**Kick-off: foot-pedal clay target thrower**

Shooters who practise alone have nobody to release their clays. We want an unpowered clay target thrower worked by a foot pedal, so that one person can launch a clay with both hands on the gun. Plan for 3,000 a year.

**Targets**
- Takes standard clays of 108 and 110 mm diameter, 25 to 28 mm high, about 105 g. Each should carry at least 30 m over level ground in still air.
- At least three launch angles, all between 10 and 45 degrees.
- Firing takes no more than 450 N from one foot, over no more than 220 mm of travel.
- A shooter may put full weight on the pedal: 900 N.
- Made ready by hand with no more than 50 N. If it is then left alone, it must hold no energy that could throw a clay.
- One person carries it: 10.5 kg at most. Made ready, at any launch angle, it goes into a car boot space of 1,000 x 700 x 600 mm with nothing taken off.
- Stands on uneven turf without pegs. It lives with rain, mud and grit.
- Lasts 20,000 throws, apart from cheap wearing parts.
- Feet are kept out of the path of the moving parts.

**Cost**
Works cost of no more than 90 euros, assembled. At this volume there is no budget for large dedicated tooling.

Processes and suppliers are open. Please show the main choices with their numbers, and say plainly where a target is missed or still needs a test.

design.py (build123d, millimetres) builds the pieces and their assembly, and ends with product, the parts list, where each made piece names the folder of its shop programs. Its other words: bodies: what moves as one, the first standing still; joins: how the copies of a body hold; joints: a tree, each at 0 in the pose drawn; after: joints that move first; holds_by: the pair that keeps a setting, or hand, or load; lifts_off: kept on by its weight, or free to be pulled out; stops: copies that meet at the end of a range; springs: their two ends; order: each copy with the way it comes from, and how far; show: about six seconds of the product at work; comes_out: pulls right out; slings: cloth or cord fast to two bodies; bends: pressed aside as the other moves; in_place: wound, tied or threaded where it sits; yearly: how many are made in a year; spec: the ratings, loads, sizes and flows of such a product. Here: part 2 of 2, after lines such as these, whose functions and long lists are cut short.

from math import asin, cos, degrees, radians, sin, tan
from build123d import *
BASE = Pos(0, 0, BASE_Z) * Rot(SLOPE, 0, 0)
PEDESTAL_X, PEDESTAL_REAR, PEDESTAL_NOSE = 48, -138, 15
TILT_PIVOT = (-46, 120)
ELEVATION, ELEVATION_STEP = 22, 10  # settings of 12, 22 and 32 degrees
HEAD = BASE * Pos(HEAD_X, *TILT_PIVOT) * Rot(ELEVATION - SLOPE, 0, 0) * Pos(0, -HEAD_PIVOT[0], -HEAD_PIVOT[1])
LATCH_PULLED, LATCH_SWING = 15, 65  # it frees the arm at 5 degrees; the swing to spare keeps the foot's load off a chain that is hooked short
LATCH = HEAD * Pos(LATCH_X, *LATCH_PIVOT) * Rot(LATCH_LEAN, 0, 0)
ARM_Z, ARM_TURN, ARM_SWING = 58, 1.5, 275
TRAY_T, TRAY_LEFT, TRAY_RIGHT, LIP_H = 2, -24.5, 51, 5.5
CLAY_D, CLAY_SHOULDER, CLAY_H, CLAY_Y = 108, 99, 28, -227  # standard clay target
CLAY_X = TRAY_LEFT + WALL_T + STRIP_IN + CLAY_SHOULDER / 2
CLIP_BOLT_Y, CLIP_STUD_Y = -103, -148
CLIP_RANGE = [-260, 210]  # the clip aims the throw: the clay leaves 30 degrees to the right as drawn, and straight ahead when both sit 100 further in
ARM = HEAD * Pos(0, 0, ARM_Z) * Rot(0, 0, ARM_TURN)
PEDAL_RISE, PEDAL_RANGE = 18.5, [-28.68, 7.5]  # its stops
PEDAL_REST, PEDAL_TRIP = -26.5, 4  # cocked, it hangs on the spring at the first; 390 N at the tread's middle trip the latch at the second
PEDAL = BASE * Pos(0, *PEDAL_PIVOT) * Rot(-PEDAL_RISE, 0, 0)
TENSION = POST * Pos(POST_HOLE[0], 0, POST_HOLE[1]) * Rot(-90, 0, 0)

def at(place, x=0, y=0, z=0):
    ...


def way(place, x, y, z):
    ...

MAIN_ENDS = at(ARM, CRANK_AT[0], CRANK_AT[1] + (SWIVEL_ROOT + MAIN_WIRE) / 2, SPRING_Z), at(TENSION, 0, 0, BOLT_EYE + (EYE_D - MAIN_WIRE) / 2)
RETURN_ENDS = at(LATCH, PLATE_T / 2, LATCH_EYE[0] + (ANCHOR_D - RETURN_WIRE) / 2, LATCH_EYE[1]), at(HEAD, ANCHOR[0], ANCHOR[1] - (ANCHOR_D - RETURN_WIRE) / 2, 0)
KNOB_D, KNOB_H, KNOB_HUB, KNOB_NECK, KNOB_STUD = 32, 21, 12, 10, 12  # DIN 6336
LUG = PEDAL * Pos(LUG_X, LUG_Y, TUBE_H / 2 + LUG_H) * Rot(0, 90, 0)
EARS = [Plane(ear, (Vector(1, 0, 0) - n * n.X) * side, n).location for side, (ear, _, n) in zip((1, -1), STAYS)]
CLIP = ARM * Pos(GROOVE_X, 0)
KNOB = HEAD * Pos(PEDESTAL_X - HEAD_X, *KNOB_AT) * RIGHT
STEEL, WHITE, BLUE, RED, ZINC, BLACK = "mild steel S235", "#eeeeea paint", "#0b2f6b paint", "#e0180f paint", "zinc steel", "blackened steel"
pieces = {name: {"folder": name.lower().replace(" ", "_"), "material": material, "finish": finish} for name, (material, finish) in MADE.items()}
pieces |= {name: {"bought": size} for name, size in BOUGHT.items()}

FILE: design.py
pieces |= {
    "Post washer": {"bought": "large or penny washer ISO7093 M8, 24 x 2, zinc steel", "material": "mild steel", "finish": ZINC},
    "Bush": {"bought": "flanged sintered bush 12 x 18 x 12, flange 24 x 3", "material": "sintered bronze SINT-A50, oil-soaked", "finish": "bronze, brass-coloured", "grams": 15},
    "Knob": {"bought": "star knob 32, M6x12 stud, DIN 6336", "material": "pa6, glass-filled, on a steel stud", "finish": "black plastic", "grams": 15,
             "threads": [{"male": True, "d": 6, "pitch": 1, "from": [0, 0, 0], "to": [0, 0, -KNOB_STUD]}]},
    "Pedal bolt": {"bought": "shoulder screw 10 x 45, M8, ISO 7379, 12.9", "material": "alloy steel 12.9", "finish": BLACK, "grams": 42,
                   "threads": [{"male": True, "d": 8, "pitch": 1.25, "from": [0, 0, -2.8], "to": [0, 0, -13]}]},
    "Latch bolt": {"bought": "shoulder screw 8 x 30, M6, ISO 7379, 12.9", "material": "alloy steel 12.9", "finish": BLACK, "grams": 19,
                   "threads": [{"male": True, "d": 6, "pitch": 1, "from": [0, 0, -2.6], "to": [0, 0, -11]}]},
    "Lever bush": {"bought": "flanged plain bush 10 x 12 x 7, flange 18, plastic", "material": "filled pa6 with solid lubricant", "finish": "dark grey plastic", "grams": 0.6},
    "Thrust washer": {"bought": "shim ring 12 x 18 x 1, steel, DIN 988", "material": "steel strip, cold rolled", "finish": ZINC, "grams": 1.1},
    "Keeper": {"bought": "large or penny washer ISO7093 M10, 30 x 2.5, zinc steel", "material": "mild steel", "finish": ZINC},
    "Snap hook": {"bought": "snap hook 35 x 3.5, zinc steel", "material": "mild steel", "finish": ZINC, "grams": 6},
    "Chain": {"bought": "link chain DIN5685-A 2 x 12, 19 links, 25 kg, zinc-plated", "material": "mild steel", "finish": ZINC, "grams": 16},
    "Clay": {"bought": "clay target 108 mm", "material": "pitch and lime", "finish": "#ff7a14 paint", "grams": 105, "prop": True},
}
pieces["Hoop"]["flexible"] = pieces["Clip"]["flexible"] = True
for name in ("Ear screw", "Hoop screw", "Stay nut"):
    pieces[name]["finish"] = BLACK
for name in ("Beam screw", "Tab screw"):
    pieces[name]["finish"] = ZINC


def copies(name, *numbers):
    return [f"{name}-{n}" for n in numbers]

def put(names, place=None, direction=(0, 0, 1), travel=60):
    """An assembly step; the direction that the copies come from is given in a place's own axes."""
    return {"put": names.split(", "), **({"from": way(place, *direction), "travel": travel} if place else {})}


X, NX, Y, NY, Z, NZ = (1, 0, 0), (-1, 0, 0), (0, 1, 0), (0, -1, 0), (0, 0, 1), (0, 0, -1)
product = {
    "name": "Foot-pedal clay target thrower",
    "yearly": 3000,
    "pieces": pieces,
    "bodies": {  # each spring and the chain stand under one of the two bodies that they join
        "base": ["Right rail-1"],
        "pedal": ["Lever-1", "Tread-1", "Post-1", "Chain lug-1", "Chain screw-1", "Washer M3-1", "Locknut M3-1", "Tension bolt-1", "Post washer-1", "Locknut M8-6", "Nut M8-1",
                  *copies("Lever bush", 1, 2)],
        "head": ["Sector-1", "Saddle-1", "Beam-1", "Guard-1", "Beam tab-1", "Housing-1", "Tab screw-1", "Latch bolt-1", "Locknut M6-1", "Latch spring-1", "Main spring-1",
                 *[c for name in ("Bush", "Beam screw", "Stay ear", "Stay", "Ear screw", "Hoop screw") for c in copies(name, 1, 2)], *copies("Stay nut", 1, 2, 3, 4)],
        "knob": ["Knob-1"],
        "latch": ["Latch-1", "Snap hook-1", "Chain-1"],  # the hook swings freely in the latch's hole
        "arm": ["Arm-1", "Friction strip-1", *copies("Spacer", 1, 2, 3), *copies("Root bolt", 1, 2, 3), "Crank plate-1", "Shaft-1", "Thrust washer-1", "Shaft clip-1",
                "Crank pin-1", "Swivel-1", "Keeper-1", "Pin clip-1"],  # the swivel turns on its pin and stays with the spring's hook
        "clip": ["Clip-1", "Clip bolt-1", "Wing nut-1", "Clip stud-1", "Locknut M5-1"],
        "clay": ["Clay-1"],
    },
    "joins": [  # the root bolts, beam screws and tab screw also have thread locker
        *[[a + "-1", b + "-1", "weld"] for a, b in (  # MIG
            ("Rear foot", "Right rail"), ("Rear foot", "Left rail"), ("Hoop stud", "Right rail"), ("Hoop stud", "Left rail"), ("Pedal stop", "Right rail"), ("Pedal stop", "Left rail"),
            ("Rail tie", "Right rail"), ("Rail tie", "Left rail"), ("Right leg", "Crossbar"), ("Left leg", "Crossbar"), ("Pedestal", "Sole plate"), ("Sector", "Saddle"),
            ("Guard", "Beam"), ("Beam tab", "Beam"), ("Housing", "Beam"), ("Tread", "Lever"), ("Post", "Lever"), ("Chain lug", "Lever"), ("Shaft", "Crank plate"), ("Crank pin", "Crank plate"))],
        *[[ear, "Beam-1", "weld"] for ear in copies("Stay ear", 1, 2)],
        *[[bush, "Housing-1", "press"] for bush in copies("Bush", 1, 2)],
        *[[bush, "Lever-1", "press"] for bush in copies("Lever bush", 1, 2)],
        ["Friction strip-1", "Arm-1", "glue"],
        ["Hoop-1", "Hoop stud-1", "clamp"],  # a push fit: the tube is stretched 0.5 over the stud's rings
        ["Snap hook-1", "Latch-1", "linked"], ["Chain-1", "Snap hook-1", "linked"],
    ],
    "joints": [
        # The lower stop is the same at every elevation; the upper one moves by less than a degree
        {"name": "pedal", "type": "hinge", "on": "base", "moves": "pedal", "at": at(PEDAL), "axis": X, "range": PEDAL_RANGE, "holds_by": "posed"},
        # The head locks at the two ends and in the middle only; with the knob out it would tilt a little further
        {"name": "elevation", "type": "hinge", "on": "base", "moves": "head", "at": at(BASE, PEDESTAL_X, *TILT_PIVOT), "axis": X, "range": [-ELEVATION_STEP, ELEVATION_STEP],
         "after": {"knob": 360 * KNOB_STUD, "pedal": -12}, "holds_by": ["Knob-1", "Pedestal-1"]},
        {"name": "knob", "type": "screw", "on": "head", "moves": "knob", "at": at(KNOB), "axis": X, "pitch": 1, "range": [0, 360 * KNOB_STUD], "comes_out": True},
        # The pedal pulls the latch through the chain, which is slack until the last 5 degrees of the stroke
        {"name": "latch", "type": "hinge", "on": "head", "moves": "latch", "at": at(LATCH), "axis": X, "range": [0, LATCH_SWING]},
        # The arm has no stop: fired empty, it overruns this far against the spring and swings back
        {"name": "throw", "type": "hinge", "on": "head", "moves": "arm", "at": at(HEAD), "axis": way(HEAD, *Z), "range": [0, ARM_SWING], "after": {"pedal": PEDAL_RANGE[1], "latch": LATCH_PULLED},
         "holds_by": ["Latch-1", "Arm-1"]},
        # With its wing nut slackened, the clip slides in the T-slot, which is open at both ends
        {"name": "clip", "type": "slide", "on": "arm", "moves": "clip", "at": at(CLIP, 0, CLIP_BOLT_Y, -TRAY_T), "axis": way(ARM, *Y), "range": CLIP_RANGE,
         "after": {"pedal": PEDAL_RANGE[1], "latch": LATCH_PULLED, "throw": 55, "clay": 400}, "comes_out": True, "holds_by": ["Clip-1", "Arm-1"]},
        # The clay rolls out from under the clip and along the strip, leaves the tip after 80 to 125 degrees of the arm's swing and flies free
        {"name": "clay", "type": "slide", "on": "arm", "moves": "clay", "at": at(ARM, CLAY_X, CLAY_Y), "axis": way(ARM, *NY), "range": [0, 400],
         "after": {"pedal": PEDAL_RANGE[1], "latch": LATCH_PULLED, "throw": 55}, "comes_out": True, "lifts_off": True, "holds_by": ["Clip-1", "Clay-1"]},
    ],
    "stops": [
        {"joint": "pedal", "at": PEDAL_RANGE[0], "between": ["Post-1", "Saddle-1"]}, {"joint": "pedal", "at": PEDAL_RANGE[1], "between": ["Lever-1", "Pedal stop-1"]},
        {"joint": "latch", "at": 0, "between": ["Latch-1", "Beam-1"]}, {"joint": "latch", "at": LATCH_SWING, "between": ["Latch-1", "Beam-1"]},
    ],
    # With the pedal up the main spring is slack, or stretched by 7 at the lowest elevation, so that a cocked trap stores next to no energy; its hooks cannot come off
    "springs": [  # the main spring's hook turns with the swivel, so at dead centre it is 20 longer than between these points
        {"copy": "Main spring-1", "from": ["arm", MAIN_ENDS[0]], "to": ["pedal", MAIN_ENDS[1]]},
        {"copy": "Latch spring-1", "from": ["latch", RETURN_ENDS[0]], "to": ["head", RETURN_ENDS[1]]},
    ],
    "slings": [["Chain-1", "latch", "pedal"]],  # a link chain, which folds and pulls as a cord does
    "bends": [["Hoop-1", name] for name in (*copies("Stay", 1, 2), *copies("Hoop screw", 1, 2), *copies("Stay nut", 3, 4))],  # the stays are screwed to the hoop and bend it along as the head tilts
    "order": [
        put("Right rail-1"), put("Left rail-1", BASE, NX), put("Pedal stop-1, Rail tie-1", BASE), put("Rear foot-1", BASE, NY), put("Hoop stud-1", BASE, X, 100),
        {"group": "pedal", "steps": [put("Lever-1"), put("Tread-1, Post-1, Chain lug-1", PEDAL), put("Lever bush-1", PEDAL, X, 15), put("Lever bush-2", PEDAL, NX, 15)]},
        {"group": "pivot", "steps": [put("Pedal bolt-1"), put("Washer M10-2", BASE, X)]},
        put("@pedal", BASE, Z, 80), put("@pivot", BASE, NX), put("Washer M10-1", BASE, X, 20), put("Washer M8-1", BASE, X, 20), put("Locknut M8-5", BASE, X, 20),
        {"group": "crossbar", "steps": [put("Crossbar-1"), put("Right leg-1, Left leg-1", BASE, NZ)]},
        {"group": "pedestal", "steps": [put("Sole plate-1"), put("Pedestal-1", BASE)]},
        put("@pedestal", BASE), put("@crossbar", BASE), put("Frame bolt-1, Frame bolt-2, Frame bolt-3, Frame bolt-4", BASE, Z, 25), put("Locknut M8-1, Locknut M8-2, Locknut M8-3, Locknut M8-4", BASE, NZ, 20),
        {"group": "bracket", "steps": [put("Saddle-1"), put("Sector-1", HEAD, NZ)]},
        {"group": "head", "steps": [
            put("Beam-1"), put("Housing-1", HEAD), put("Guard-1", HEAD), put("Beam tab-1, Stay ear-1", HEAD, X), put("Stay ear-2", HEAD, NX),
            put("Bush-1", HEAD, NZ), put("Bush-2", HEAD), put("@bracket", HEAD, NZ), put("Beam screw-1, Beam screw-2", HEAD), put("Tab screw-1", HEAD, NZ, 20),
            put("Latch-1", LATCH), put("Latch bolt-1", HEAD, NX), put("Locknut M6-1", HEAD, X, 20), put("Latch spring-1", HEAD)]},
        put("@head", HEAD, Z, 100), put("Tilt bolt-1", HEAD, NX, 30), put("Locknut M8-7, Knob-1", HEAD, X, 25),  # this nut is only run up snug; the knob clamps
        {"group": "clip", "steps": [put("Clip-1"), put("Clip bolt-1, Clip stud-1", ARM, NZ), put("Wing nut-1, Locknut M5-1", ARM, Z, 15)]},
        {"group": "arm", "steps": [
            put("Crank plate-1"), put("Shaft-1, Crank pin-1", ARM, NZ),
            put("Arm-1", ARM), put("Friction strip-1, Spacer-1, Spacer-2, Spacer-3", ARM), put("Root bolt-1, Root bolt-2, Root bolt-3", ARM), put("@clip", ARM, NY, 300)]},
        put("@arm", ARM, Z, 110), put("Thrust washer-1", ARM, NZ, 15), put("Shaft clip-1", ARM, NX, 25), put("Swivel-1", ARM, NZ, 20),
        {"group": "tension", "steps": [put("Tension bolt-1"), put("Nut M8-1", TENSION, NZ, 35)]},
        put("@tension", TENSION, Z, 25), put("Post washer-1", TENSION, NZ, 25), put("Locknut M8-6", TENSION, NZ, 25),

        {"put": ["Hoop-1"], "in_place": "opened"},
        *[step for k, ear, front in zip((1, 2), EARS, (Y, NY)) for step in (
            put(f"Stay-{k}", ear, front, 30), put(f"Ear screw-{k}, Hoop screw-{k}", ear, Z, 25), put(f"Stay nut-{k}, Stay nut-{k + 2}", ear, NZ, 15))],  # snug on the hoop
        put("Main spring-1", HEAD, NX),  # unstretched, with the pedal up: it is hooked in the bolt's eye and lifted over the swivel
        put("Keeper-1", ARM, NZ, 15), put("Pin clip-1", ARM, NX, 20),
        {"put": ["Snap hook-1"], "in_place": "opened"}, {"put": ["Chain-1"], "in_place": "threaded"},  # both through the hook's sprung gate
        put("Washer M3-1", LUG, Z, 15), put("Chain screw-1", LUG, Z, 20), put("Locknut M3-1", LUG, NZ, 15),
        put("Clay-1", ARM, X, 100),
    ],

    "show": [
        {"move": {"pedal": PEDAL_REST}, "seconds": 1}, {"move": {"pedal": PEDAL_TRIP - 2}, "seconds": 1.2}, {"move": {"pedal": PEDAL_RANGE[1], "latch": LATCH_PULLED}, "seconds": 0.5},
        {"move": {"throw": 55}, "seconds": 1.2, "steady": True}, {"move": {"throw": 145, "clay": 400}, "seconds": 1.4, "steady": True},
    ],
    "spec": {"size": [610, 845, 490], "grams": 9300, "loads": [{"on": "Tread-1", "newtons": 900, "way": NZ}]},  # the shooter's weight
}
